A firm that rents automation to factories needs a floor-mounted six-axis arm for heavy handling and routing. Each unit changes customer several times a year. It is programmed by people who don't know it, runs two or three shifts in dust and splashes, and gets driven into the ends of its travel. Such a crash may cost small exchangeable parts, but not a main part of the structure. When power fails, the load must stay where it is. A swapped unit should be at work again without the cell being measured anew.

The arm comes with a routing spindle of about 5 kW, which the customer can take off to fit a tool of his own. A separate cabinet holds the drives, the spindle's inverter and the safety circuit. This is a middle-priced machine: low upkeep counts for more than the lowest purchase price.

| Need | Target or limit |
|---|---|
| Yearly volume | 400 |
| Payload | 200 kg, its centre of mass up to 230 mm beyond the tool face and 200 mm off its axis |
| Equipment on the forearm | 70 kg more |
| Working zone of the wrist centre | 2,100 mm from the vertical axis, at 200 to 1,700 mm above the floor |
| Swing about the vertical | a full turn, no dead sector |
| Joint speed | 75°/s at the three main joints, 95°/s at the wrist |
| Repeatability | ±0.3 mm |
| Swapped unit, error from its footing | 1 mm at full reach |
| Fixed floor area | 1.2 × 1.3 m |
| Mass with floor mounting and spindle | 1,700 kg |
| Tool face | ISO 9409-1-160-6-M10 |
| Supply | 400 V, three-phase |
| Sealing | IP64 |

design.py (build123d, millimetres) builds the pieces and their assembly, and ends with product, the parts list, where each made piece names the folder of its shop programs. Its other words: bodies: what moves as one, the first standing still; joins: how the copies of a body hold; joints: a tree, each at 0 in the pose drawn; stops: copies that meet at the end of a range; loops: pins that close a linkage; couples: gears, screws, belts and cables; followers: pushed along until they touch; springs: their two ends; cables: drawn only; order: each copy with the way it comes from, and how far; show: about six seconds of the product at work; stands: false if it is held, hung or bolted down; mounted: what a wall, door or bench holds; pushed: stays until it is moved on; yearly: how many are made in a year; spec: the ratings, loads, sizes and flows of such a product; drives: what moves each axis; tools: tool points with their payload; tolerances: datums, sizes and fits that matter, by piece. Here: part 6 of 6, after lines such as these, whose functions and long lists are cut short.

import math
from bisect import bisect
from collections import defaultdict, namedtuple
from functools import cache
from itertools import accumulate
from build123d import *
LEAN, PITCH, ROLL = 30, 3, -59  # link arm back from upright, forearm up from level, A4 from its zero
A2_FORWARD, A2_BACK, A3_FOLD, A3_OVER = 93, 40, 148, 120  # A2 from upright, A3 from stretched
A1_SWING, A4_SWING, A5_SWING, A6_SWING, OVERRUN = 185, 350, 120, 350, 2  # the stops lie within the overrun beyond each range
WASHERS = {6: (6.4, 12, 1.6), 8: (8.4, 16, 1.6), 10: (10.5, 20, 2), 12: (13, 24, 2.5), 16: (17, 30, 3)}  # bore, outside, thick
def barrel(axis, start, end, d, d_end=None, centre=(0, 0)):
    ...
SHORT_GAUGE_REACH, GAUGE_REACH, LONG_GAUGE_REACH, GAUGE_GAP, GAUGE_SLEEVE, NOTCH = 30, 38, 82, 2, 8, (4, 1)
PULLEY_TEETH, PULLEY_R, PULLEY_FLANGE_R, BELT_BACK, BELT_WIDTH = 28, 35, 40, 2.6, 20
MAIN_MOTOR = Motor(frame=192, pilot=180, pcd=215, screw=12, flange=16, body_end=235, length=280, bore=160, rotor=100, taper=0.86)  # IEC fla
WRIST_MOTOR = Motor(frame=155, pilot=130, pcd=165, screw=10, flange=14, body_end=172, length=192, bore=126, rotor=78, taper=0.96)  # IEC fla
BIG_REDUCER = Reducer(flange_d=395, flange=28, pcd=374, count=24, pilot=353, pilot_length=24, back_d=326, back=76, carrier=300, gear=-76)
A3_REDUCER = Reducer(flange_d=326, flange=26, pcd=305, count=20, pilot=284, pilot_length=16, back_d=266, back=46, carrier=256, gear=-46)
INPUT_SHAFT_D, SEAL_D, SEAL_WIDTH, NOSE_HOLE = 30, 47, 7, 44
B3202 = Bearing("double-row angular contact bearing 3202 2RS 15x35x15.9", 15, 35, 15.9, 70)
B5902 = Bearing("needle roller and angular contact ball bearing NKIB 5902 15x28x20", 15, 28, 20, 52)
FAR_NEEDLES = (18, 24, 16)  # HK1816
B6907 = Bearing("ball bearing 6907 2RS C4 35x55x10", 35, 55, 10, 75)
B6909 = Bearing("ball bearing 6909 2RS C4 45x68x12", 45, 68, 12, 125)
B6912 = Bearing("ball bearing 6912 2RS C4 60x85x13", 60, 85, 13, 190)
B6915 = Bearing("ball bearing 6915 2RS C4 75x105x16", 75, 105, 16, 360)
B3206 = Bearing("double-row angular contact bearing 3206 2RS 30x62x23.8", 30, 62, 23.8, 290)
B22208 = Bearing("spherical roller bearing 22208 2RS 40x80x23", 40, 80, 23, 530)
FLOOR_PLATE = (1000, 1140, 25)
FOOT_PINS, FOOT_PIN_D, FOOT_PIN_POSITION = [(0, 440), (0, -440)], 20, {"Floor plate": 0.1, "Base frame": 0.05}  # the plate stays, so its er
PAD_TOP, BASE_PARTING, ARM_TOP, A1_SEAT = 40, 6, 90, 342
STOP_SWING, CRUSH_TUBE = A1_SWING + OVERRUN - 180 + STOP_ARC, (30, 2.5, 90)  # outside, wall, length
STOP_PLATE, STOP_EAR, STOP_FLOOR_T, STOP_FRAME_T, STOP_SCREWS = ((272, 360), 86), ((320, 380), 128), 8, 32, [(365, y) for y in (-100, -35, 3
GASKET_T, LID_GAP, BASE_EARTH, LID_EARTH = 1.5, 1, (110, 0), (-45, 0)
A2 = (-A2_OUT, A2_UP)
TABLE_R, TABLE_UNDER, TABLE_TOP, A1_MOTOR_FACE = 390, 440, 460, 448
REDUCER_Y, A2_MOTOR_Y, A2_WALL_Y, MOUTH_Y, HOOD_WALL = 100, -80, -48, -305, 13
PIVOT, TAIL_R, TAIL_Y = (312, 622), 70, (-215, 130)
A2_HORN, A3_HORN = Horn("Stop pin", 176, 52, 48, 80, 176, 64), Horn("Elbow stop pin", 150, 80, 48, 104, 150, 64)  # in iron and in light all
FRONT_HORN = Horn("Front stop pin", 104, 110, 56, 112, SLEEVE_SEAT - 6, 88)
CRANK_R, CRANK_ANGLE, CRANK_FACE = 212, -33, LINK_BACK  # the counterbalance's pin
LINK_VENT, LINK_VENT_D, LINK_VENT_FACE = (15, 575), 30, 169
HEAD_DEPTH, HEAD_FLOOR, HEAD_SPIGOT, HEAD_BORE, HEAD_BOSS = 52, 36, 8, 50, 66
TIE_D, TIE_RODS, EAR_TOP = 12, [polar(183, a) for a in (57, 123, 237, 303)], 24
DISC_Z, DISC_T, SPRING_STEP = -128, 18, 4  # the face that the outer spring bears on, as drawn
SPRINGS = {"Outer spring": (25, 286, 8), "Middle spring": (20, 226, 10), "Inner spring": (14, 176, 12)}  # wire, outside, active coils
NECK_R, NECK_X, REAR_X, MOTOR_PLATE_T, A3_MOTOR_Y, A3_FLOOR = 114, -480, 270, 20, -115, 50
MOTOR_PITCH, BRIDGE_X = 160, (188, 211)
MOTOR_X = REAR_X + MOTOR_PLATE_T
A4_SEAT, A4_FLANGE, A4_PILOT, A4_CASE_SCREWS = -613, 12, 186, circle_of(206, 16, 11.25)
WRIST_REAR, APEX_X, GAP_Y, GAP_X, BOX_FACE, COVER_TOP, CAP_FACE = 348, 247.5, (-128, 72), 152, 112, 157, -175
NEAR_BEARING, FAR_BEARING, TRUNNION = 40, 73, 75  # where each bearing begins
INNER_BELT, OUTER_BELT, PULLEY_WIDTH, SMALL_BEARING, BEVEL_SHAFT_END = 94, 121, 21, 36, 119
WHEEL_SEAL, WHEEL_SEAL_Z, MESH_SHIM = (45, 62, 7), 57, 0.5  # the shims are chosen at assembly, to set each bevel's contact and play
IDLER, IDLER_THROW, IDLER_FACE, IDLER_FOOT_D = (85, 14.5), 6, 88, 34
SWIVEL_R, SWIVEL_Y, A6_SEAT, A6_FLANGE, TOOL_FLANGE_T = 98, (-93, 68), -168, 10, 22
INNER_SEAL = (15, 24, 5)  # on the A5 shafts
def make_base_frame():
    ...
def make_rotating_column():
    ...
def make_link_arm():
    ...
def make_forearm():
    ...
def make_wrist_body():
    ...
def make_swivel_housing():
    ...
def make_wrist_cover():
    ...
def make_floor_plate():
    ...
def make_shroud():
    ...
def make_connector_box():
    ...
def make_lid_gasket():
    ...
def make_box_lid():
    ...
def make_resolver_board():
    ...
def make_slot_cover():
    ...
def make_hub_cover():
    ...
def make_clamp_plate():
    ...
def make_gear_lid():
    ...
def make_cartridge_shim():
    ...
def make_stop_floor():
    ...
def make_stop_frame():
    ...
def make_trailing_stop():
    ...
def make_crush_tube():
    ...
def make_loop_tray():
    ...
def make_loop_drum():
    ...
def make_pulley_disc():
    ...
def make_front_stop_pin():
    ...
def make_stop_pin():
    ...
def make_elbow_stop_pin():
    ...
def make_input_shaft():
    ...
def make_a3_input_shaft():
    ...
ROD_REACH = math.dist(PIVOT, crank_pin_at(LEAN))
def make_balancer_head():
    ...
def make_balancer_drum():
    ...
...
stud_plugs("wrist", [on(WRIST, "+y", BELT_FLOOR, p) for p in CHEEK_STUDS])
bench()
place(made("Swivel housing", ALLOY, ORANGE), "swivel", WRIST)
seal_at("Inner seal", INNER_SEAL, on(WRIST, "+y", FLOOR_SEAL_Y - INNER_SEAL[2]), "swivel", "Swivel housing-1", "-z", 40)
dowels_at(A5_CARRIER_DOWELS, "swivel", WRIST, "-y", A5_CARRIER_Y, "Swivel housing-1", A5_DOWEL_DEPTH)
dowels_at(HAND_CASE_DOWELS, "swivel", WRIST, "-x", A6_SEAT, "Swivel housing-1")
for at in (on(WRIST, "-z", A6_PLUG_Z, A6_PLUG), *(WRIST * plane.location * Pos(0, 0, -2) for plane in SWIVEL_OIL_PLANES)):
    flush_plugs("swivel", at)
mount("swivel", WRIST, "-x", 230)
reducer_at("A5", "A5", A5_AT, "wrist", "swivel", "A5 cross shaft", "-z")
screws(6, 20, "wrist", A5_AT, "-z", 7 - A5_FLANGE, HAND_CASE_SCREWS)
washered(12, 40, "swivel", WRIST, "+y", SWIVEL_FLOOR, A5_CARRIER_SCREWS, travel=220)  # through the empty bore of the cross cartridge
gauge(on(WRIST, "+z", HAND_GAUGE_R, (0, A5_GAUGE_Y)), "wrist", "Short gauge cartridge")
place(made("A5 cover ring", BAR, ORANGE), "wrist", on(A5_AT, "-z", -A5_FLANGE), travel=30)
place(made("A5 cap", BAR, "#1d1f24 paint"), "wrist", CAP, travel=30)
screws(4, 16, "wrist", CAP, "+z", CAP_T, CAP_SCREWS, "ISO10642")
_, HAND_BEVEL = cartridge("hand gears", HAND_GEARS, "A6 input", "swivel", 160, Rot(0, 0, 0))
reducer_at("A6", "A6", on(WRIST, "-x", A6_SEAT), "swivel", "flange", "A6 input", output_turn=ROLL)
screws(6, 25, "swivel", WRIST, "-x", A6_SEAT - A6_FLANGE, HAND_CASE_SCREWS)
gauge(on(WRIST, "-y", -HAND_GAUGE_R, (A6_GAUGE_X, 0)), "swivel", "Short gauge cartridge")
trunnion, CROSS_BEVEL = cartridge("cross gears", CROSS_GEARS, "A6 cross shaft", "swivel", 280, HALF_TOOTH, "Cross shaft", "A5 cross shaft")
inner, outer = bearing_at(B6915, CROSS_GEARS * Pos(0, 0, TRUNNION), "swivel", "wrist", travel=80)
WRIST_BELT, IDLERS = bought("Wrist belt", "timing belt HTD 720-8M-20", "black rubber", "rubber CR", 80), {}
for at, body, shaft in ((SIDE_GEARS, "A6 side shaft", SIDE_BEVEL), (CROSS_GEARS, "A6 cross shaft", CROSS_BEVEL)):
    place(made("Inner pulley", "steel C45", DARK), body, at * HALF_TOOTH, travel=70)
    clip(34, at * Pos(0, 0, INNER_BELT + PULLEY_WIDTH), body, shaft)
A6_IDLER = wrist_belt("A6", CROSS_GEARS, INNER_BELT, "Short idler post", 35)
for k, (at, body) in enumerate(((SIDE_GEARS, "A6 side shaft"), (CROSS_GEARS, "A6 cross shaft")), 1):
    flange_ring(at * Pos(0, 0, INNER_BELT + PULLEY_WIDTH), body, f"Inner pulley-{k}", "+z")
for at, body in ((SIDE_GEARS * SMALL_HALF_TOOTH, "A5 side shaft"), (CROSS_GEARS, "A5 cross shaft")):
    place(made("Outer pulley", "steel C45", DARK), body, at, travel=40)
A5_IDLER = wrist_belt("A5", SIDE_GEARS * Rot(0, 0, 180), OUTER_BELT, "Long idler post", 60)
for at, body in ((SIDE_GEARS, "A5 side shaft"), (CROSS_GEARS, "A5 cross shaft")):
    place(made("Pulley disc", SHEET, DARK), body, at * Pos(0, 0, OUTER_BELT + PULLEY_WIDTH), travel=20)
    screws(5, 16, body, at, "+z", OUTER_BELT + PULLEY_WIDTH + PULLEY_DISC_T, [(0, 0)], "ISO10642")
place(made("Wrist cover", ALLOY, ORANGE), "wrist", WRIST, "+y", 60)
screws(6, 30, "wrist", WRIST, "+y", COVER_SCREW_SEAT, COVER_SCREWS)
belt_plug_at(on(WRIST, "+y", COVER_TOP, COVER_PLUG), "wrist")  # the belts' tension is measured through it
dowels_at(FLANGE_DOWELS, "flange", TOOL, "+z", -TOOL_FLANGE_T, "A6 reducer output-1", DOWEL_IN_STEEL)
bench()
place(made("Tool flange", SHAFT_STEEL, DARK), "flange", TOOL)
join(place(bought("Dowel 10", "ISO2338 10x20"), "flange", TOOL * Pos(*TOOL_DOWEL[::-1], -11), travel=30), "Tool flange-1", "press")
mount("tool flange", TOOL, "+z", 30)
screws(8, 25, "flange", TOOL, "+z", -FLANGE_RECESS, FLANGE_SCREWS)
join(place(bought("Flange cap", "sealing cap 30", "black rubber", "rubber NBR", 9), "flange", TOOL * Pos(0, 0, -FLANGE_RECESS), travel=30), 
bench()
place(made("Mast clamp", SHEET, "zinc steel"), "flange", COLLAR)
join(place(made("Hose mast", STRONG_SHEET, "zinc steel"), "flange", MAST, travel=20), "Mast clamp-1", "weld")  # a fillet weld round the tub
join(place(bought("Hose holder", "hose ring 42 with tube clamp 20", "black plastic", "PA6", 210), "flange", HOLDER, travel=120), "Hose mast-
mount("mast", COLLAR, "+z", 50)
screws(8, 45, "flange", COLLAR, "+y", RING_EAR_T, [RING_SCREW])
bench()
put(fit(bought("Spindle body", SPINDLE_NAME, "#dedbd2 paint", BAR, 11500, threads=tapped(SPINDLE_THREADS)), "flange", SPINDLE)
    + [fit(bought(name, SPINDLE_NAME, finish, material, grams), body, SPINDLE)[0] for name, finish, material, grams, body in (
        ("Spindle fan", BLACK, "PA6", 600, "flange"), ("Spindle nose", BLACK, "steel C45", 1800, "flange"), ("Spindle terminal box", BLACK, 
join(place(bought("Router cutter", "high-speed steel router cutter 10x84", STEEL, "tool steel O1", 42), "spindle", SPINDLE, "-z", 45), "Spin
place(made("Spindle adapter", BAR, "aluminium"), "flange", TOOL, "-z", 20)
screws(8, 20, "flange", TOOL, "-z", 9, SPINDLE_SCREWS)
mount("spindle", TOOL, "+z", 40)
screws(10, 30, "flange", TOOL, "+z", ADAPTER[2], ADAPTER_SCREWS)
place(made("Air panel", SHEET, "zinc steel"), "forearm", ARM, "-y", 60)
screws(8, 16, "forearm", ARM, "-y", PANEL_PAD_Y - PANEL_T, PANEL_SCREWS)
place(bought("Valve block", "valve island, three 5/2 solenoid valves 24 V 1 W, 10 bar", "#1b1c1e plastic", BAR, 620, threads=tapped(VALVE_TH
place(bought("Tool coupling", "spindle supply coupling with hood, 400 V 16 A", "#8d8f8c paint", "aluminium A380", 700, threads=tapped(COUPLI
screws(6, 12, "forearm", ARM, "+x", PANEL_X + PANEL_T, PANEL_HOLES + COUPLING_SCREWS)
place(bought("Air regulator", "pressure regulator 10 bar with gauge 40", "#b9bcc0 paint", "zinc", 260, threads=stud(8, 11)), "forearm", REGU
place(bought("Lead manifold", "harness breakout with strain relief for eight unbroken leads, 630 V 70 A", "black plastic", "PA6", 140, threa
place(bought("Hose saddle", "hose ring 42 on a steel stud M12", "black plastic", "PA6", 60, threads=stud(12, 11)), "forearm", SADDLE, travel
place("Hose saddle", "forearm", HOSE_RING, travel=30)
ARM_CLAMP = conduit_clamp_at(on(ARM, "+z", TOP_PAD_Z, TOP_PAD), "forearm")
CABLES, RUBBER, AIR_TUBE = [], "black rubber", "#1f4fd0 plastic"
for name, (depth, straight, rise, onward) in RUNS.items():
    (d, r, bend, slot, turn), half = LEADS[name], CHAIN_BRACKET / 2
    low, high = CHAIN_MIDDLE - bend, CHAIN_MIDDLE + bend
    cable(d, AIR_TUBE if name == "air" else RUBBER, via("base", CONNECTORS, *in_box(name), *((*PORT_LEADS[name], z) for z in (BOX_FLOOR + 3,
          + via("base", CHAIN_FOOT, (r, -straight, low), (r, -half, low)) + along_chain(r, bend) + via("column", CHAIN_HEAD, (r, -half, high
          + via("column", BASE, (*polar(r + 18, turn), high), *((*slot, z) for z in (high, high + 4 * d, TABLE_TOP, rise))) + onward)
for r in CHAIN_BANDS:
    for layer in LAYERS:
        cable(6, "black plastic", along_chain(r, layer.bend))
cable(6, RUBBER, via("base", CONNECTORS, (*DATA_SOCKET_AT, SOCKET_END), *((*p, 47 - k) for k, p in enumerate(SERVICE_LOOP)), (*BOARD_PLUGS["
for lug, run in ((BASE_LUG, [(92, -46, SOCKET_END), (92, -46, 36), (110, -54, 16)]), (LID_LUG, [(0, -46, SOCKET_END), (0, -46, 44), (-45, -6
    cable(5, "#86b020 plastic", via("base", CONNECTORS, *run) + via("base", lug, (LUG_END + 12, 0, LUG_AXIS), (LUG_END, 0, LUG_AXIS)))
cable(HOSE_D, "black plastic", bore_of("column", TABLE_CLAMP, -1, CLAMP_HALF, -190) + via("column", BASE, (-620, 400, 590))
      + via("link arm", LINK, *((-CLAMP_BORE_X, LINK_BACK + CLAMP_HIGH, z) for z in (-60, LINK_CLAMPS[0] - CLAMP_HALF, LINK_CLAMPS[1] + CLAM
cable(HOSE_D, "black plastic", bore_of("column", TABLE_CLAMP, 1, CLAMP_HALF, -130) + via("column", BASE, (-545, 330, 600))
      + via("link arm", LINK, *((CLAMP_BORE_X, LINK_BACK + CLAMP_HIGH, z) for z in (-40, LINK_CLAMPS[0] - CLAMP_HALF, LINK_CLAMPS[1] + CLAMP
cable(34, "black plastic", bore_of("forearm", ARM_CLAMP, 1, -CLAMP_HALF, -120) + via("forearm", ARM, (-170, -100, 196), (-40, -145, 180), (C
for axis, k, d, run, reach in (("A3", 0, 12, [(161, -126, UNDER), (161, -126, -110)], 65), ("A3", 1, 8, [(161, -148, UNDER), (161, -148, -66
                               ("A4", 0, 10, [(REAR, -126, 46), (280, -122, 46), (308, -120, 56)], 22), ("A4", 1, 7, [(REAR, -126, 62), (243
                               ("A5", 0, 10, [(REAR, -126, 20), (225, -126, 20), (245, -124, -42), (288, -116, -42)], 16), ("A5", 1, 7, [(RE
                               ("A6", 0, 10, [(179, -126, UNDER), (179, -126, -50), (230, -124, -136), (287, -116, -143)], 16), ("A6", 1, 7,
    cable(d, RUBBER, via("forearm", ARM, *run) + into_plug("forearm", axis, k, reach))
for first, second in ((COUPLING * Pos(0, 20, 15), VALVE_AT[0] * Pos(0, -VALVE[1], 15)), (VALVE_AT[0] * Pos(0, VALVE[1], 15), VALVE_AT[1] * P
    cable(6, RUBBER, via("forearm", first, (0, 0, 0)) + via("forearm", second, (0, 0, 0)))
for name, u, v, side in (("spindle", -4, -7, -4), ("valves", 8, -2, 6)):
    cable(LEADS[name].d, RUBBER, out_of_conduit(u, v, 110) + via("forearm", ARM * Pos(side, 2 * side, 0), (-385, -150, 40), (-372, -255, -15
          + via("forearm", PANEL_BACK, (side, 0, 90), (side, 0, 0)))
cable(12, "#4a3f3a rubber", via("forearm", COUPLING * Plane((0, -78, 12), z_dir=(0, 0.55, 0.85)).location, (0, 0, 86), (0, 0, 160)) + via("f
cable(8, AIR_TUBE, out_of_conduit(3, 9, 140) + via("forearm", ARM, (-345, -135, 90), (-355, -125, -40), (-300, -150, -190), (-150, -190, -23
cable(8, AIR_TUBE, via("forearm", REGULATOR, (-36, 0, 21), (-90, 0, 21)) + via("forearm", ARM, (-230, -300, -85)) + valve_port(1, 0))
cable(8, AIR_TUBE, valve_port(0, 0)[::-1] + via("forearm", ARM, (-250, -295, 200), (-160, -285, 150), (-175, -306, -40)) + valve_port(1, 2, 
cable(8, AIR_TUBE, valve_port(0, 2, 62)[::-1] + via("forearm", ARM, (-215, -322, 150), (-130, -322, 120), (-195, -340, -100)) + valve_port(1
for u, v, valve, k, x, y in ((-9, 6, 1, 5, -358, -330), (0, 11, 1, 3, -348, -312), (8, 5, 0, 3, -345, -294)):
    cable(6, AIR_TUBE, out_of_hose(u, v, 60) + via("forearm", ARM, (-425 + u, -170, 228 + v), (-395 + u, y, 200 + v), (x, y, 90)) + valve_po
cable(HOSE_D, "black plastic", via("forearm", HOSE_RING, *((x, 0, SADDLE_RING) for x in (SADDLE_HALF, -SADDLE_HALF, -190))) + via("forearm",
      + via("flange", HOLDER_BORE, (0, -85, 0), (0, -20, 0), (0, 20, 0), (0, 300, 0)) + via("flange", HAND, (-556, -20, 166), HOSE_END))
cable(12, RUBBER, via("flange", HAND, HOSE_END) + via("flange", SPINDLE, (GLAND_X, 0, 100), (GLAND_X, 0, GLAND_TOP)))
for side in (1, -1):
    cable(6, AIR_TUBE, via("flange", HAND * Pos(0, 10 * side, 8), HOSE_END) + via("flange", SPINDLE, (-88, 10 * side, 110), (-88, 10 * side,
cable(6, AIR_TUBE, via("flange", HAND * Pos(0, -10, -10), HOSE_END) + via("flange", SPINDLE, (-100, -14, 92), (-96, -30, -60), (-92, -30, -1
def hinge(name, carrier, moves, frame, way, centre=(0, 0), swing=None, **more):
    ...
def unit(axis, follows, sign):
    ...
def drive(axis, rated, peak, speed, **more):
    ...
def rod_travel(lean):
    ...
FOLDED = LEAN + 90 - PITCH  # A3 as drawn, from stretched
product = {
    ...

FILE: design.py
    "joints": [
        # A1, A2, A3 and A5 have stops just beyond their ranges
        hinge("A1", "base", "column", BASE * Pos(0, 0, A1_SEAT), "+z", swing=[-A1_SWING, A1_SWING]),
        hinge("A2", "column", "link arm", SHOULDER * Pos(0, REDUCER_Y, 0), "+y", swing=[-A2_FORWARD - LEAN, A2_BACK - LEAN]),
        hinge("A3", "link arm", "forearm", ELBOW * Pos(0, REDUCER_Y, 0), "+y", swing=[FOLDED - A3_FOLD, FOLDED + A3_OVER]),
        hinge("A4", "forearm", "wrist", ARM * Pos(A4_SEAT, 0, 0), "+x", swing=[-A4_SWING - ROLL, A4_SWING - ROLL]),
        hinge("A5", "wrist", "swivel", WRIST, "+y", swing=[-A5_SWING, A5_SWING]),
        hinge("A6", "swivel", "flange", WRIST * Pos(A6_SEAT, 0, 0), "+x", swing=[ROLL - A6_SWING, ROLL + A6_SWING]),
        hinge("spindle", "flange", "spindle", SPINDLE, "+z"),
        hinge("A1 stop", "base", "trailing stop", TROUGH * Pos(0, 0, STOP_FRAME_T / 2), "+z", swing=[-STOP_SWING, STOP_SWING]),
        hinge("balancer pivot", "column", "balancer", BASE, "+y", PIVOT, [-2, 30]),
        {"name": "balancer rod", "type": "slide", "on": "balancer", "moves": "rod", "at": point(BOTTOM, 0, 0, HEAD_BOSS - 20), "axis": heading(BALANCER, "+z"),
         "range": [round(math.dist(PIVOT, A2) - CRANK_R - ROD_REACH - 1), round(rod_travel(-A2_FORWARD) + 1)]},
        hinge("A1 rotor", "column", "A1 rotor", BASE * Pos(0, 0, A1_MOTOR_FACE + 12), "+z"),
        hinge("A2 rotor", "column", "A2 rotor", SHOULDER * Pos(0, A2_MOTOR_Y - 12, 0), "+y"),
        hinge("A3 rotor", "forearm", "A3 rotor", ELBOW * Pos(0, A3_MOTOR_Y - 12, 0), "+y"),
        hinge("A4 rotor", "forearm", "A4 rotor", ARM * Pos(MOTOR_X + 12, 0, 0), "+x", MOTOR_CENTRES[0]),
        hinge("A4 tube", "forearm", "A4 tube", ARM * Pos(BRIDGE_X[1] - 6, 0, 0), "+x"),
        hinge("A5 shaft", "wrist", "A5 shaft", REAR_GEARS * Pos(0, 0, SMALL_BEARING), "+z"),
        hinge("A5 side shaft", "wrist", "A5 side shaft", SIDE_GEARS * Pos(0, 0, SMALL_BEARING), "+z"),
        hinge("A5 cross shaft", "wrist", "A5 cross shaft", CROSS_GEARS * Pos(0, 0, SMALL_BEARING), "+z"),
        hinge("A6 rotor", "forearm", "A6 rotor", ARM * Pos(MOTOR_X + 12, 0, 0), "+x", MOTOR_CENTRES[2]),
        hinge("A6 tube", "wrist", "A6 tube", REAR_GEARS * Pos(0, 0, NEAR_BEARING), "+z"),
        hinge("A6 side shaft", "wrist", "A6 side shaft", SIDE_GEARS * Pos(0, 0, NEAR_BEARING), "+z"),
        hinge("A6 cross shaft", "swivel", "A6 cross shaft", CROSS_GEARS * Pos(0, 0, NEAR_BEARING), "+z"),
        hinge("A6 input", "swivel", "A6 input", HAND_GEARS * Pos(0, 0, NEAR_BEARING), "+z"),
        hinge("A5 idler", "wrist", "A5 idler", A5_IDLER, "+z"),
        hinge("A6 idler", "wrist", "A6 idler", A6_IDLER, "+z"),
    ],
    "stops": [{"joint": "A1 stop", "at": side * STOP_SWING, "between": ["Trailing stop-1", f"Crush tube-{k}"]} for k, side in ((1, 1), (2, -1))],
    "followers": [{"joint": "A1 stop", "between": ["Trailing stop-1", "Rotating column-1"], "pushed": True}],
    "loops": [{"between": ["rod", "link arm"], "at": point(EYE, 0, 0, 0), "axis": [0, 1, 0]}],
    # To keep the flange still, the A6 motor also turns once with each turn of A4 and of A5; each couple names its own axis alone
    "couples": [
        unit("A1", "A1 rotor", -1), unit("A2", "A2 rotor", 1), unit("A3", "A3 rotor", -1), unit("A4", "A4 tube", -1), unit("A5", "A5 cross shaft", 1), unit("A6", "A6 input", -1),
        {"follows": "A4 rotor", "drive": "A4 tube", "between": ["Motor pulley-1", "A4 pulley-1"], "belt": "Rear belt-1"},
        {"follows": "A5 side shaft", "drive": "A5 cross shaft", "between": ["Outer pulley-1", "Outer pulley-2"], "belt": "Wrist belt-2"},
        {"follows": "A5 shaft", "drive": "A5 side shaft", "ratio": -1, "between": ["Bevel pinion-1", "Bevel pinion-2"]},
        {"follows": "A6 cross shaft", "drive": "A6 input", "ratio": -1, "between": [CROSS_BEVEL, HAND_BEVEL]},
        {"follows": "A6 side shaft", "drive": "A6 cross shaft", "between": ["Inner pulley-1", "Inner pulley-2"], "belt": "Wrist belt-1"},
        {"follows": "A6 tube", "drive": "A6 side shaft", "ratio": -1, "between": ["Bevel wheel-1", SIDE_BEVEL]},
        {"follows": "A6 rotor", "drive": "A6 tube", "between": ["Motor pulley-2", "A6 pulley-1"], "belt": "Rear belt-2"},
        {"follows": "A5 idler", "drive": "A5 cross shaft", "between": [IDLERS["A5"], "Outer pulley-2"], "belt": "Wrist belt-2"},
        {"follows": "A6 idler", "drive": "A6 cross shaft", "between": [IDLERS["A6"], "Inner pulley-2"], "belt": "Wrist belt-1"},
    ],
    # At the joint: the motor's torque at standstill x ratio x 0.8 (0.7 through the wrist's bevels), or the reducer's rating if that is less; speeds at 3000 rpm or less.
    # The counterbalance pulls with 13 to 24 kN and takes up to 5100 N m off A2: of 9500 N m with all loads at full reach, 5700 at most are left to the motor.
    # 200 kg, 230 beyond the flange and 200 off its axis, ask 950 N m of A4 and A5, and 400 of A6.
    "drives": [drive("A1", 5800, 14500, 88), drive("A2", 5800, 14500, 88), drive("A3", 4900, 12000, 92), drive("A4", 1450, 2390, 110),
               drive("A5", 1090, 1530, 110, **{"with": "A4"}), drive("A6", 840, 1270, 170, **{"with": "A5"}),
               {"joint": "spindle", "by": ["Spindle body-1", "Spindle shaft-1"], "rated": 4, "peak": 6, "speed": 144000}],
    "springs": [{"copy": f"{name}-1", "from": ["rod", point(BALANCER, 0, 0, DISC_Z + k * SPRING_STEP)], "to": ["balancer", point(BOTTOM, 0, 0, HEAD_FLOOR - k * SPRING_STEP)]} for k, name in enumerate(SPRINGS)],
    "tools": [{"on": "Tool flange-1", "at": point(TOOL, 0, 0, 0), "payload_kg": 200}],
    # Rails from the cabinet: six drives, 400 V three-phase (A1 to A3 20 A, 50 A peak, on 2.5 mm2; A4 to A6 7 A, 16 A peak, on 1 mm2), by the lower power socket;
    # six brake outputs, 24 V 1.2 A each, in the same power leads; 24 V 0.5 A and the RS-485 link for the resolver board, by the data socket;
    # the spindle's inverter, 380 V 12 A, its fan and the valves, 24 V 1 A, by the upper power socket; air, 6 bar, by the inlet.
    # Each motor has two leads of its own, unbroken from the box to its plugs: motor and brake by "A1 power" to "A6 power", resolver and thermistor by "A1 resolver" to "A6 resolver" to the board's J1 to J6.
    # Those of A3 to A6 run in the harness conduit, whose bore of 35 they fill to 54 %, then in a sleeve, and fan out at the manifold.
    # The sockets' power poles and the plugs of A1 to A3 bear 70 A, the plugs of A4 to A6 30 A.
    # Spindle and fan: by "spindle", through the tool conduit, the coupling and the hose to the terminal box; the valves by "valves", as far as the coupling and then from block to block.
    # Fuses and overload cut-outs of the mains rails are in the cabinet; the board has its own fuse. Each power lead earths its motor, and with it the link that carries it.
    # The two-channel stop circuit is in the cabinet: it cuts the six drives and the inverter, and the brakes fall in.
    "cables": CABLES,
    "tolerances": {name: {"features": [{"at": [*p, level], "d": FOOT_PIN_D, "size": "H7", "position": FOOT_PIN_POSITION[name]} for p in FOOT_PINS]}
                   for name, level in (("Floor plate", FLOOR_PLATE[2] / 2), ("Base frame", PAD_TOP / 2))},
    "order": BENCHES[0],
    "show": [{"move": {"A1": 35, "A2": -50, "A3": 35, "spindle": 720}, "seconds": 1.5}, {"move": {"A1": -30, "A2": -70, "A3": 55, "A6": -25, "spindle": 1440}, "seconds": 1.5},
             {"move": {"A4": 59, "A5": 60, "A6": -59, "spindle": 2160}, "seconds": 1.5}, {"move": {"A1": 0, "A2": 0, "A3": 0, "A4": 0, "A5": 0, "A6": 0}, "seconds": 1.5}],
    "stands": False,
    "mounted": ["Floor plate-1"],
    "spec": {"grams": 1370000, "volts": 400, "ip": 64, "mates": [["Tool flange-1", "PCD 160"]], "loads": [{"on": "Tool flange-1", "newtons": 1962, "way": [0, 0, -1]}]},
}

if __name__ == "__main__":
    assembly = Compound(children=[
        *[at * make_floor_plate() for at in PLACES["Floor plate"]],  # Floor plate
        *[at * make_base_frame() for at in PLACES["Base frame"]],  # Base frame
        *[at * make_connector_box() for at in PLACES["Connector box"]],  # Connector box
        *[at * make_resolver_board() for at in PLACES["Resolver board"]],  # Resolver board
        *[at * make_lid_gasket() for at in PLACES["Lid gasket"]],  # Lid gasket
        *[at * make_box_lid() for at in PLACES["Box lid"]],  # Box lid
        *[at * make_shroud() for at in PLACES["Shroud"]],  # Shroud
        *[at * make_rotating_column() for at in PLACES["Rotating column"]],  # Rotating column
        *[at * make_input_shaft() for at in PLACES["Input shaft"]],  # Input shaft
        *[at * make_slot_cover() for at in PLACES["Slot cover"]],  # Slot cover
        *[at * make_link_arm() for at in PLACES["Link arm"]],  # Link arm
        *[at * make_hub_cover() for at in PLACES["Hub cover"]],  # Hub cover
        *[at * make_clamp_plate() for at in PLACES["Clamp plate"]],  # Clamp plate
        *[at * make_crank_pin() for at in PLACES["Crank pin"]],  # Crank pin
        *[at * make_balancer_drum() for at in PLACES["Balancer drum"]],  # Balancer drum
        *[at * make_balancer_band() for at in PLACES["Balancer band"]],  # Balancer band
        *[at * make_pivot_pin() for at in PLACES["Pivot pin"]],  # Pivot pin
        *[at * make_balancer_head() for at in PLACES["Balancer head"]],  # Balancer head
        *[at * make_outer_spring() for at in PLACES["Outer spring"]],  # Outer spring
        *[at * make_middle_spring() for at in PLACES["Middle spring"]],  # Middle spring
        *[at * make_inner_spring() for at in PLACES["Inner spring"]],  # Inner spring
        *[at * make_balancer_rod() for at in PLACES["Balancer rod"]],  # Balancer rod
        *[at * make_spring_disc() for at in PLACES["Spring disc"]],  # Spring disc
        *[at * make_guide_ring() for at in PLACES["Guide ring"]],  # Guide ring
        *[at * make_rod_eye() for at in PLACES["Rod eye"]],  # Rod eye
        *[at * make_pivot_washer() for at in PLACES["Pivot washer"]],  # Pivot washer
        *[at * make_forearm() for at in PLACES["Forearm"]],  # Forearm
        *[at * make_a3_input_shaft() for at in PLACES["A3 input shaft"]],  # A3 input shaft
        *[at * make_a4_pulley() for at in PLACES["A4 pulley"]],  # A4 pulley
        *[at * make_motor_plate() for at in PLACES["Motor plate"]],  # Motor plate
        *[at * make_motor_nut() for at in PLACES["Motor nut"]],  # Motor nut
        *[at * make_a6_pulley() for at in PLACES["A6 pulley"]],  # A6 pulley
        *[at * make_motor_pulley() for at in PLACES["Motor pulley"]],  # Motor pulley
        *[at * make_outer_tube() for at in PLACES["Outer tube"]],  # Outer tube
        *[at * make_a4_housing() for at in PLACES["A4 housing"]],  # A4 housing
        *[at * make_middle_tube() for at in PLACES["Middle tube"]],  # Middle tube
        *[at * make_centre_shaft() for at in PLACES["Centre shaft"]],  # Centre shaft
        *[at * make_wrist_body() for at in PLACES["Wrist body"]],  # Wrist body
        *[at * make_bevel_wheel() for at in PLACES["Bevel wheel"]],  # Bevel wheel
        *[at * make_bevel_pinion() for at in PLACES["Bevel pinion"]],  # Bevel pinion
        *[at * make_bearing_cartridge() for at in PLACES["Bearing cartridge"]],  # Bearing cartridge
        *[at * make_bevel_shaft() for at in PLACES["Bevel shaft"]],  # Bevel shaft
        *[at * make_side_shaft() for at in PLACES["Side shaft"]],  # Side shaft
        *[at * make_gear_lid() for at in PLACES["Gear lid"]],  # Gear lid
        *[at * make_swivel_housing() for at in PLACES["Swivel housing"]],  # Swivel housing
        *[at * make_a5_cap() for at in PLACES["A5 cap"]],  # A5 cap
        *[at * make_a5_cover_ring() for at in PLACES["A5 cover ring"]],  # A5 cover ring
        *[at * make_cross_shaft() for at in PLACES["Cross shaft"]],  # Cross shaft
        *[at * make_inner_pulley() for at in PLACES["Inner pulley"]],  # Inner pulley
        *[at * make_outer_pulley() for at in PLACES["Outer pulley"]],  # Outer pulley
        *[at * make_pulley_disc() for at in PLACES["Pulley disc"]],  # Pulley disc
        *[at * make_wrist_cover() for at in PLACES["Wrist cover"]],  # Wrist cover
        *[at * make_tool_flange() for at in PLACES["Tool flange"]],  # Tool flange
        *[at * make_mast_clamp() for at in PLACES["Mast clamp"]],  # Mast clamp
        *[at * make_hose_mast() for at in PLACES["Hose mast"]],  # Hose mast
        *[at * make_spindle_adapter() for at in PLACES["Spindle adapter"]],  # Spindle adapter
        *[at * make_air_panel() for at in PLACES["Air panel"]],  # Air panel
        *[at * make_loop_tray() for at in PLACES["Loop tray"]],  # Loop tray
        *[at * make_loop_drum() for at in PLACES["Loop drum"]],  # Loop drum
        *[at * make_stop_floor() for at in PLACES["Stop floor"]],  # Stop floor
        *[at * make_stop_frame() for at in PLACES["Stop frame"]],  # Stop frame
        *[at * make_crush_tube() for at in PLACES["Crush tube"]],  # Crush tube
        *[at * make_trailing_stop() for at in PLACES["Trailing stop"]],  # Trailing stop
        *[at * make_stop_pin() for at in PLACES["Stop pin"]],  # Stop pin
        *[at * make_front_stop_pin() for at in PLACES["Front stop pin"]],  # Front stop pin
        *[at * make_elbow_stop_pin() for at in PLACES["Elbow stop pin"]],  # Elbow stop pin
        *[at * make_cartridge_shim() for at in PLACES["Cartridge shim"]],  # Cartridge shim
        *[at * make_short_idler_post() for at in PLACES["Short idler post"]],  # Short idler post
        *[at * make_long_idler_post() for at in PLACES["Long idler post"]],  # Long idler post
        *[at * dowel(FOOT_PIN_D, 70) for at in PLACES["Foot pin"]],  # Foot pin
        *[at * diamond_pin(FOOT_PIN_D, 70) for at in PLACES["Diamond pin"]],  # Diamond pin
        *[at * washer(25, 44, 4) for at in PLACES["Foot washer"]],  # Foot washer
        *[at * washer(25.6, 36, 1.8) for at in PLACES["Lock washer"]],  # Lock washer
        *[at * hex_bolt(24, 70) for at in PLACES["Foot bolt"]],  # Foot bolt
        *[at * flush_plug() for at in PLACES["Flush plug"]],  # Flush plug
        *[at * stud_plug() for at in PLACES["Stud hole plug"]],  # Stud hole plug
        *[at * earth_lug() for at in PLACES["Earth lug"]],  # Earth lug
        *[at * port_grommet("Power") for at in PLACES["Power grommet"]],  # Power grommet
        *[at * port_grommet("Signal") for at in PLACES["Signal grommet"]],  # Signal grommet
        *[at * port_grommet("Tool") for at in PLACES["Tool grommet"]],  # Tool grommet
        *[at * washer(5.3, 10, LID_GAP) for at in PLACES["Lid spacer"]],  # Lid spacer
        *[at * nut(6, 10, 5.2) for at in PLACES["Earth nut"]],  # Earth nut
        *[at * power_socket() for at in PLACES["Power socket"]],  # Power socket
        *[at * data_socket() for at in PLACES["Data socket"]],  # Data socket
        *[at * air_inlet() for at in PLACES["Air inlet"]],  # Air inlet
        *[at * reducer_input("Main") for at in PLACES["Main reducer input"]],  # Main reducer input
        *[at * reducer_output("Main") for at in PLACES["Main reducer output"]],  # Main reducer output
        *[at * reducer_case("Main") for at in PLACES["Main reducer case"]],  # Main reducer case
        *[at * reducer_seal("Main") for at in PLACES["Main reducer seal"]],  # Main reducer seal
        *[at * inner_ring(GEARINGS["Main"].bearing) for at in PLACES["Main reducer bearing inner ring"]],  # Main reducer bearing inner ring
        *[at * outer_ring(GEARINGS["Main"].bearing) for at in PLACES["Main reducer bearing outer ring"]],  # Main reducer bearing outer ring
        *[at * pilot_o_ring(BIG_REDUCER) for at in PLACES["Main reducer O-ring"]],  # Main reducer O-ring
        *[at * lip_seal(INPUT_SHAFT_D, SEAL_D, SEAL_WIDTH) for at in PLACES["Input shaft seal"]],  # Input shaft seal
        *[at * motor_case(MAIN_MOTOR) for at in PLACES["Main motor case"]],  # Main motor case
        *[at * motor_rotor(MAIN_MOTOR) for at in PLACES["Main motor rotor"]],  # Main motor rotor
        *[at * motor_stator(MAIN_MOTOR) for at in PLACES["Main motor stator"]],  # Main motor stator
        *[at * motor_brake(MAIN_MOTOR) for at in PLACES["Main motor brake"]],  # Main motor brake
        *[at * motor_resolver(MAIN_MOTOR) for at in PLACES["Main motor resolver"]],  # Main motor resolver
        *[at * inner_ring(MOTOR_BEARINGS[MAIN_MOTOR][0]) for at in PLACES["Main motor front bearing inner ring"]],  # Main motor front bearing inner ring
        *[at * outer_ring(MOTOR_BEARINGS[MAIN_MOTOR][0]) for at in PLACES["Main motor front bearing outer ring"]],  # Main motor front bearing outer ring
        *[at * inner_ring(MOTOR_BEARINGS[MAIN_MOTOR][1]) for at in PLACES["Main motor rear bearing inner ring"]],  # Main motor rear bearing inner ring
        *[at * outer_ring(MOTOR_BEARINGS[MAIN_MOTOR][1]) for at in PLACES["Main motor rear bearing outer ring"]],  # Main motor rear bearing outer ring
        *[at * motor_plug(MAIN_PLUG) for at in PLACES["Main motor plug"]],  # Main motor plug
        *[at * motor_plug(WRIST_PLUG) for at in PLACES["Motor plug"]],  # Motor plug
        *[at * motor_plug(RESOLVER_PLUG) for at in PLACES["Resolver plug"]],  # Resolver plug
        *[at * cable_grommet() for at in PLACES["Cable grommet"]],  # Cable grommet
        *[at * conduit_clamp() for at in PLACES["Conduit clamp"]],  # Conduit clamp
        *[at * gauge_cartridge(GAUGE_REACH) for at in PLACES["Gauge cartridge"]],  # Gauge cartridge
        *[at * gauge_cartridge(SHORT_GAUGE_REACH) for at in PLACES["Short gauge cartridge"]],  # Short gauge cartridge
        *[at * gauge_cartridge(LONG_GAUGE_REACH) for at in PLACES["Long gauge cartridge"]],  # Long gauge cartridge
        *[at * chain_bracket(False) for at in PLACES["Fixed chain bracket"]],  # Fixed chain bracket
        *[at * chain_bracket(True) for at in PLACES["Moving chain bracket"]],  # Moving chain bracket
        *[at * belt_plug() for at in PLACES["Belt plug"]],  # Belt plug
        *[at * oil_plug() for at in PLACES["Oil plug"]],  # Oil plug
        *[at * stop_sleeve(A2_HORN) for at in PLACES["Shoulder buffer"]],  # Shoulder buffer
        *[at * stop_sleeve(FRONT_HORN) for at in PLACES["Front buffer"]],  # Front buffer
        *[at * sealing_cap(LINK_VENT_D) for at in PLACES["Core plug"]],  # Core plug
        *[at * pivot_ring("inner") for at in PLACES["Pivot bearing inner ring"]],  # Pivot bearing inner ring
        *[at * pivot_ring("outer") for at in PLACES["Pivot bearing outer ring"]],  # Pivot bearing outer ring
        *[at * washer(17.5, 56, 5) for at in PLACES["Crank back washer"]],  # Crank back washer
        *[at * washer(*WASHERS[6]) for at in PLACES["Hard washer M6"]],  # Hard washer M6
        *[at * slim_seal(*ROD_WIPER) for at in PLACES["Rod wiper"]],  # Rod wiper
        *[at * washer(*WASHERS[8]) for at in PLACES["Hard washer M8"]],  # Hard washer M8
        *[at * washer(*WASHERS[10]) for at in PLACES["Hard washer M10"]],  # Hard washer M10
        *[at * washer(*WASHERS[12]) for at in PLACES["Hard washer M12"]],  # Hard washer M12
        *[at * washer(*WASHERS[16]) for at in PLACES["Hard washer M16"]],  # Hard washer M16
        *[at * rod_bush() for at in PLACES["Rod bush"]],  # Rod bush
        *[at * nut(24, 36, 21.5) for at in PLACES["Rod nut"]],  # Rod nut
        *[at * nut(24, 36, 12) for at in PLACES["Rod locknut"]],  # Rod locknut
        *[at * sealing_cap(HEAD_BORE) for at in PLACES["Lid cap"]],  # Lid cap
        *[at * barrel("z", 0, -TIE_LENGTH, TIE_D) for at in PLACES["Tie rod"]],  # Tie rod
        *[at * nut(12, 18, 10.8) for at in PLACES["Tie nut"]],  # Tie nut
        *[at * inner_ring(B22208) for at in PLACES["Bearing 22208 inner ring"]],  # Bearing 22208 inner ring
        *[at * outer_ring(B22208) for at in PLACES["Bearing 22208 outer ring"]],  # Bearing 22208 outer ring
        *[at * washer(70, 90, SHIM_T) for at in PLACES["Pivot shim"]],  # Pivot shim
        *[at * washer(17, 50, 3) for at in PLACES["Crank washer"]],  # Crank washer
        *[at * reducer_input("A3") for at in PLACES["A3 reducer input"]],  # A3 reducer input
        *[at * reducer_output("A3") for at in PLACES["A3 reducer output"]],  # A3 reducer output
        *[at * reducer_case("A3") for at in PLACES["A3 reducer case"]],  # A3 reducer case
        *[at * reducer_seal("A3") for at in PLACES["A3 reducer seal"]],  # A3 reducer seal
        *[at * inner_ring(GEARINGS["A3"].bearing) for at in PLACES["A3 reducer bearing inner ring"]],  # A3 reducer bearing inner ring
        *[at * outer_ring(GEARINGS["A3"].bearing) for at in PLACES["A3 reducer bearing outer ring"]],  # A3 reducer bearing outer ring
        *[at * pilot_o_ring(A3_REDUCER) for at in PLACES["A3 reducer O-ring"]],  # A3 reducer O-ring
        *[at * stop_sleeve(A3_HORN) for at in PLACES["Elbow buffer"]],  # Elbow buffer
        *[at * inner_ring(B6912) for at in PLACES["Bearing 6912 inner ring"]],  # Bearing 6912 inner ring
        *[at * outer_ring(B6912) for at in PLACES["Bearing 6912 outer ring"]],  # Bearing 6912 outer ring
        *[at * circlip(60) for at in PLACES["Circlip 60"]],  # Circlip 60
        *[at * belt(MOTOR_PITCH) for at in PLACES["Rear belt"]],  # Rear belt
        *[at * inner_ring(B6909) for at in PLACES["Bearing 6909 inner ring"]],  # Bearing 6909 inner ring
        *[at * outer_ring(B6909) for at in PLACES["Bearing 6909 outer ring"]],  # Bearing 6909 outer ring
        *[at * motor_case(WRIST_MOTOR) for at in PLACES["Wrist motor case"]],  # Wrist motor case
        *[at * motor_rotor(WRIST_MOTOR) for at in PLACES["Wrist motor rotor"]],  # Wrist motor rotor
        *[at * motor_stator(WRIST_MOTOR) for at in PLACES["Wrist motor stator"]],  # Wrist motor stator
        *[at * motor_brake(WRIST_MOTOR) for at in PLACES["Wrist motor brake"]],  # Wrist motor brake
        *[at * motor_resolver(WRIST_MOTOR) for at in PLACES["Wrist motor resolver"]],  # Wrist motor resolver
        *[at * inner_ring(MOTOR_BEARINGS[WRIST_MOTOR][0]) for at in PLACES["Wrist motor front bearing inner ring"]],  # Wrist motor front bearing inner ring
        *[at * outer_ring(MOTOR_BEARINGS[WRIST_MOTOR][0]) for at in PLACES["Wrist motor front bearing outer ring"]],  # Wrist motor front bearing outer ring
        *[at * inner_ring(MOTOR_BEARINGS[WRIST_MOTOR][1]) for at in PLACES["Wrist motor rear bearing inner ring"]],  # Wrist motor rear bearing inner ring
        *[at * outer_ring(MOTOR_BEARINGS[WRIST_MOTOR][1]) for at in PLACES["Wrist motor rear bearing outer ring"]],  # Wrist motor rear bearing outer ring
        *[at * washer(9, 28, 3) for at in PLACES["Pulley washer"]],  # Pulley washer
        *[at * reducer_input("A4") for at in PLACES["A4 reducer input"]],  # A4 reducer input
        *[at * reducer_output("A4") for at in PLACES["A4 reducer output"]],  # A4 reducer output
        *[at * reducer_case("A4") for at in PLACES["A4 reducer case"]],  # A4 reducer case
        *[at * reducer_seal("A4") for at in PLACES["A4 reducer seal"]],  # A4 reducer seal
        *[at * inner_ring(GEARINGS["A4"].bearing) for at in PLACES["A4 reducer bearing inner ring"]],  # A4 reducer bearing inner ring
        *[at * outer_ring(GEARINGS["A4"].bearing) for at in PLACES["A4 reducer bearing outer ring"]],  # A4 reducer bearing outer ring
        *[at * gauge_guard() for at in PLACES["Gauge guard"]],  # Gauge guard
        *[at * washer(GUIDE_BEARING[0] + 0.03, *GUIDE_BEARING[1:]) for at in PLACES["Guide bearing"]],  # Guide bearing
        *[at * washer(FAR_NEEDLES[0] + 0.03, *FAR_NEEDLES[1:]) for at in PLACES["Far needle bearing"]],  # Far needle bearing
        *[at * washer(FLANGE_RING, 2 * PULLEY_FLANGE_R, FLANGE_RING_T) for at in PLACES["Pulley flange"]],  # Pulley flange
        *[at * washer(*KEEPER) for at in PLACES["Keeper washer"]],  # Keeper washer
        *[at * washer(15.1, 21, MESH_SHIM) for at in PLACES["Pinion shim"]],  # Pinion shim
        *[at * washer(60, 67.8, MESH_SHIM) for at in PLACES["Wheel shim"]],  # Wheel shim
        *[at * lip_seal(*PINION_SEAL) for at in PLACES["Pinion seal"]],  # Pinion seal
        *[at * slim_seal(*INNER_SEAL) for at in PLACES["Inner seal"]],  # Inner seal
        *[at * slim_seal(*CARTRIDGE_SEAL) for at in PLACES["Cartridge seal"]],  # Cartridge seal
        *[at * lip_seal(*WHEEL_SEAL) for at in PLACES["Wheel seal"]],  # Wheel seal
        *[at * end_cover(*END_COVER) for at in PLACES["End cover"]],  # End cover
        *[at * inner_ring(B3206) for at in PLACES["Bearing 3206 inner ring"]],  # Bearing 3206 inner ring
        *[at * outer_ring(B3206) for at in PLACES["Bearing 3206 outer ring"]],  # Bearing 3206 outer ring
        *[at * inner_ring(B5902) for at in PLACES["Bearing 5902 inner ring"]],  # Bearing 5902 inner ring
        *[at * outer_ring(B5902) for at in PLACES["Bearing 5902 outer ring"]],  # Bearing 5902 outer ring
        *[at * inner_ring(B3202) for at in PLACES["Bearing 3202 inner ring"]],  # Bearing 3202 inner ring
        *[at * outer_ring(B3202) for at in PLACES["Bearing 3202 outer ring"]],  # Bearing 3202 outer ring
        *[at * dowel(10, 20) for at in PLACES["Dowel 10"]],  # Dowel 10
        *[at * circlip(45) for at in PLACES["Circlip 45"]],  # Circlip 45
        *[at * circlip(15) for at in PLACES["Circlip 15"]],  # Circlip 15
        *[at * washer(5.3, 15, 2) for at in PLACES["Pinion washer"]],  # Pinion washer
        *[at * inner_ring(B6907) for at in PLACES["Bearing 6907 inner ring"]],  # Bearing 6907 inner ring
        *[at * outer_ring(B6907) for at in PLACES["Bearing 6907 outer ring"]],  # Bearing 6907 outer ring
        *[at * circlip(35) for at in PLACES["Circlip 35"]],  # Circlip 35
        *[at * wrist_buffer() for at in PLACES["Wrist buffer"]],  # Wrist buffer
        *[at * reducer_input("A6") for at in PLACES["A6 reducer input"]],  # A6 reducer input
        *[at * reducer_output("A6") for at in PLACES["A6 reducer output"]],  # A6 reducer output
        *[at * reducer_case("A6") for at in PLACES["A6 reducer case"]],  # A6 reducer case
        *[at * reducer_seal("A6") for at in PLACES["A6 reducer seal"]],  # A6 reducer seal
        *[at * inner_ring(GEARINGS["A6"].bearing) for at in PLACES["A6 reducer bearing inner ring"]],  # A6 reducer bearing inner ring
        *[at * outer_ring(GEARINGS["A6"].bearing) for at in PLACES["A6 reducer bearing outer ring"]],  # A6 reducer bearing outer ring
        *[at * spring_pin(12, 28) for at in PLACES["Spring pin 12x28"]],  # Spring pin 12x28
        *[at * spring_pin(10, 28) for at in PLACES["Spring pin 10x28"]],  # Spring pin 10x28

        *[at * spring_pin(8, 28) for at in PLACES["Spring pin 8x28"]],  # Spring pin 8x28
        *[at * spring_pin(8, 24) for at in PLACES["Spring pin 8x24"]],  # Spring pin 8x24
        *[at * spring_pin(6, 28) for at in PLACES["Spring pin 6x28"]],  # Spring pin 6x28
        *[at * spring_pin(6, 20) for at in PLACES["Spring pin 6x20"]],  # Spring pin 6x20
        *[at * reducer_input("A5") for at in PLACES["A5 reducer input"]],  # A5 reducer input
        *[at * reducer_output("A5") for at in PLACES["A5 reducer output"]],  # A5 reducer output
        *[at * reducer_case("A5") for at in PLACES["A5 reducer case"]],  # A5 reducer case
        *[at * reducer_seal("A5") for at in PLACES["A5 reducer seal"]],  # A5 reducer seal
        *[at * inner_ring(GEARINGS["A5"].bearing) for at in PLACES["A5 reducer bearing inner ring"]],  # A5 reducer bearing inner ring
        *[at * outer_ring(GEARINGS["A5"].bearing) for at in PLACES["A5 reducer bearing outer ring"]],  # A5 reducer bearing outer ring
        *[at * inner_ring(B6915) for at in PLACES["Bearing 6915 inner ring"]],  # Bearing 6915 inner ring
        *[at * outer_ring(B6915) for at in PLACES["Bearing 6915 outer ring"]],  # Bearing 6915 outer ring
        *[at * circlip(34) for at in PLACES["Circlip 34"]],  # Circlip 34
        *[at * belt(APEX_X, IDLER) for at in PLACES["Wrist belt"]],  # Wrist belt
        *[at * sealing_cap(FLANGE_BORE) for at in PLACES["Flange cap"]],  # Flange cap
        *[at * hose_holder() for at in PLACES["Hose holder"]],  # Hose holder
        *[at * spindle_body() for at in PLACES["Spindle body"]],  # Spindle body
        *[at * spindle_fan() for at in PLACES["Spindle fan"]],  # Spindle fan
        *[at * spindle_nose() for at in PLACES["Spindle nose"]],  # Spindle nose
        *[at * spindle_terminals() for at in PLACES["Spindle terminal box"]],  # Spindle terminal box
        *[at * spindle_shaft() for at in PLACES["Spindle shaft"]],  # Spindle shaft
        *[at * router_cutter() for at in PLACES["Router cutter"]],  # Router cutter
        *[at * valve_block() for at in PLACES["Valve block"]],  # Valve block
        *[at * tool_coupling() for at in PLACES["Tool coupling"]],  # Tool coupling
        *[at * air_regulator() for at in PLACES["Air regulator"]],  # Air regulator
        *[at * lead_manifold() for at in PLACES["Lead manifold"]],  # Lead manifold
        *[at * hose_saddle() for at in PLACES["Hose saddle"]],  # Hose saddle
        *[at * cap_screw(8, 25) for at in PLACES["Cap screw M8x25"]],  # Cap screw M8x25
        *[at * cap_screw(6, 20) for at in PLACES["Cap screw M6x20"]],  # Cap screw M6x20
        *[at * cap_screw(3, 8) for at in PLACES["Cap screw M3x8"]],  # Cap screw M3x8
        *[at * cap_screw(6, 12) for at in PLACES["Cap screw M6x12"]],  # Cap screw M6x12
        *[at * cap_screw(5, 16) for at in PLACES["Cap screw M5x16"]],  # Cap screw M5x16
        *[at * cap_screw(4, 10) for at in PLACES["Cap screw M4x10"]],  # Cap screw M4x10
        *[at * cap_screw(12, 50) for at in PLACES["Cap screw M12x50"]],  # Cap screw M12x50
        *[at * cap_screw(12, 40) for at in PLACES["Cap screw M12x40"]],  # Cap screw M12x40
        *[at * cap_screw(16, 60) for at in PLACES["Cap screw M16x60"]],  # Cap screw M16x60
        *[at * cap_screw(8, 20) for at in PLACES["Cap screw M8x20"]],  # Cap screw M8x20
        *[at * cap_screw(16, 40) for at in PLACES["Cap screw M16x40"]],  # Cap screw M16x40
        *[at * cap_screw(16, 35) for at in PLACES["Cap screw M16x35"]],  # Cap screw M16x35
        *[at * cap_screw(16, 25) for at in PLACES["Cap screw M16x25"]],  # Cap screw M16x25
        *[at * cap_screw(12, 55) for at in PLACES["Cap screw M12x55"]],  # Cap screw M12x55
        *[at * cap_screw(10, 30) for at in PLACES["Cap screw M10x30"]],  # Cap screw M10x30
        *[at * cap_screw(8, 60) for at in PLACES["Cap screw M8x60"]],  # Cap screw M8x60
        *[at * cap_screw(10, 35) for at in PLACES["Cap screw M10x35"]],  # Cap screw M10x35
        *[at * cap_screw(10, 40) for at in PLACES["Cap screw M10x40"]],  # Cap screw M10x40
        *[at * cap_screw(8, 30) for at in PLACES["Cap screw M8x30"]],  # Cap screw M8x30
        *[at * cap_screw(8, 45) for at in PLACES["Cap screw M8x45"]],  # Cap screw M8x45
        *[at * cap_screw(5, 12) for at in PLACES["Cap screw M5x12"]],  # Cap screw M5x12
        *[at * cap_screw(6, 25) for at in PLACES["Cap screw M6x25"]],  # Cap screw M6x25
        *[at * sunk_screw(4, 16) for at in PLACES["Sunk screw M4x16"]],  # Sunk screw M4x16
        *[at * sunk_screw(5, 16) for at in PLACES["Sunk screw M5x16"]],  # Sunk screw M5x16
        *[at * cap_screw(6, 30) for at in PLACES["Cap screw M6x30"]],  # Cap screw M6x30
        *[at * cap_screw(6, 40) for at in PLACES["Cap screw M6x40"]],  # Cap screw M6x40
        *[at * cap_screw(8, 16) for at in PLACES["Cap screw M8x16"]],  # Cap screw M8x16
        *[at * cap_screw(8, 35) for at in PLACES["Cap screw M8x35"]],  # Cap screw M8x35
        *[at * cap_screw(16, 65) for at in PLACES["Cap screw M16x65"]],  # Cap screw M16x65
        *[at * cap_screw(16, 70) for at in PLACES["Cap screw M16x70"]],  # Cap screw M16x70
        *[at * sunk_screw(5, 12) for at in PLACES["Sunk screw M5x12"]],  # Sunk screw M5x12
        *[at * button_screw(5, 10) for at in PLACES["Button screw M5x10"]],  # Button screw M5x10
    ])
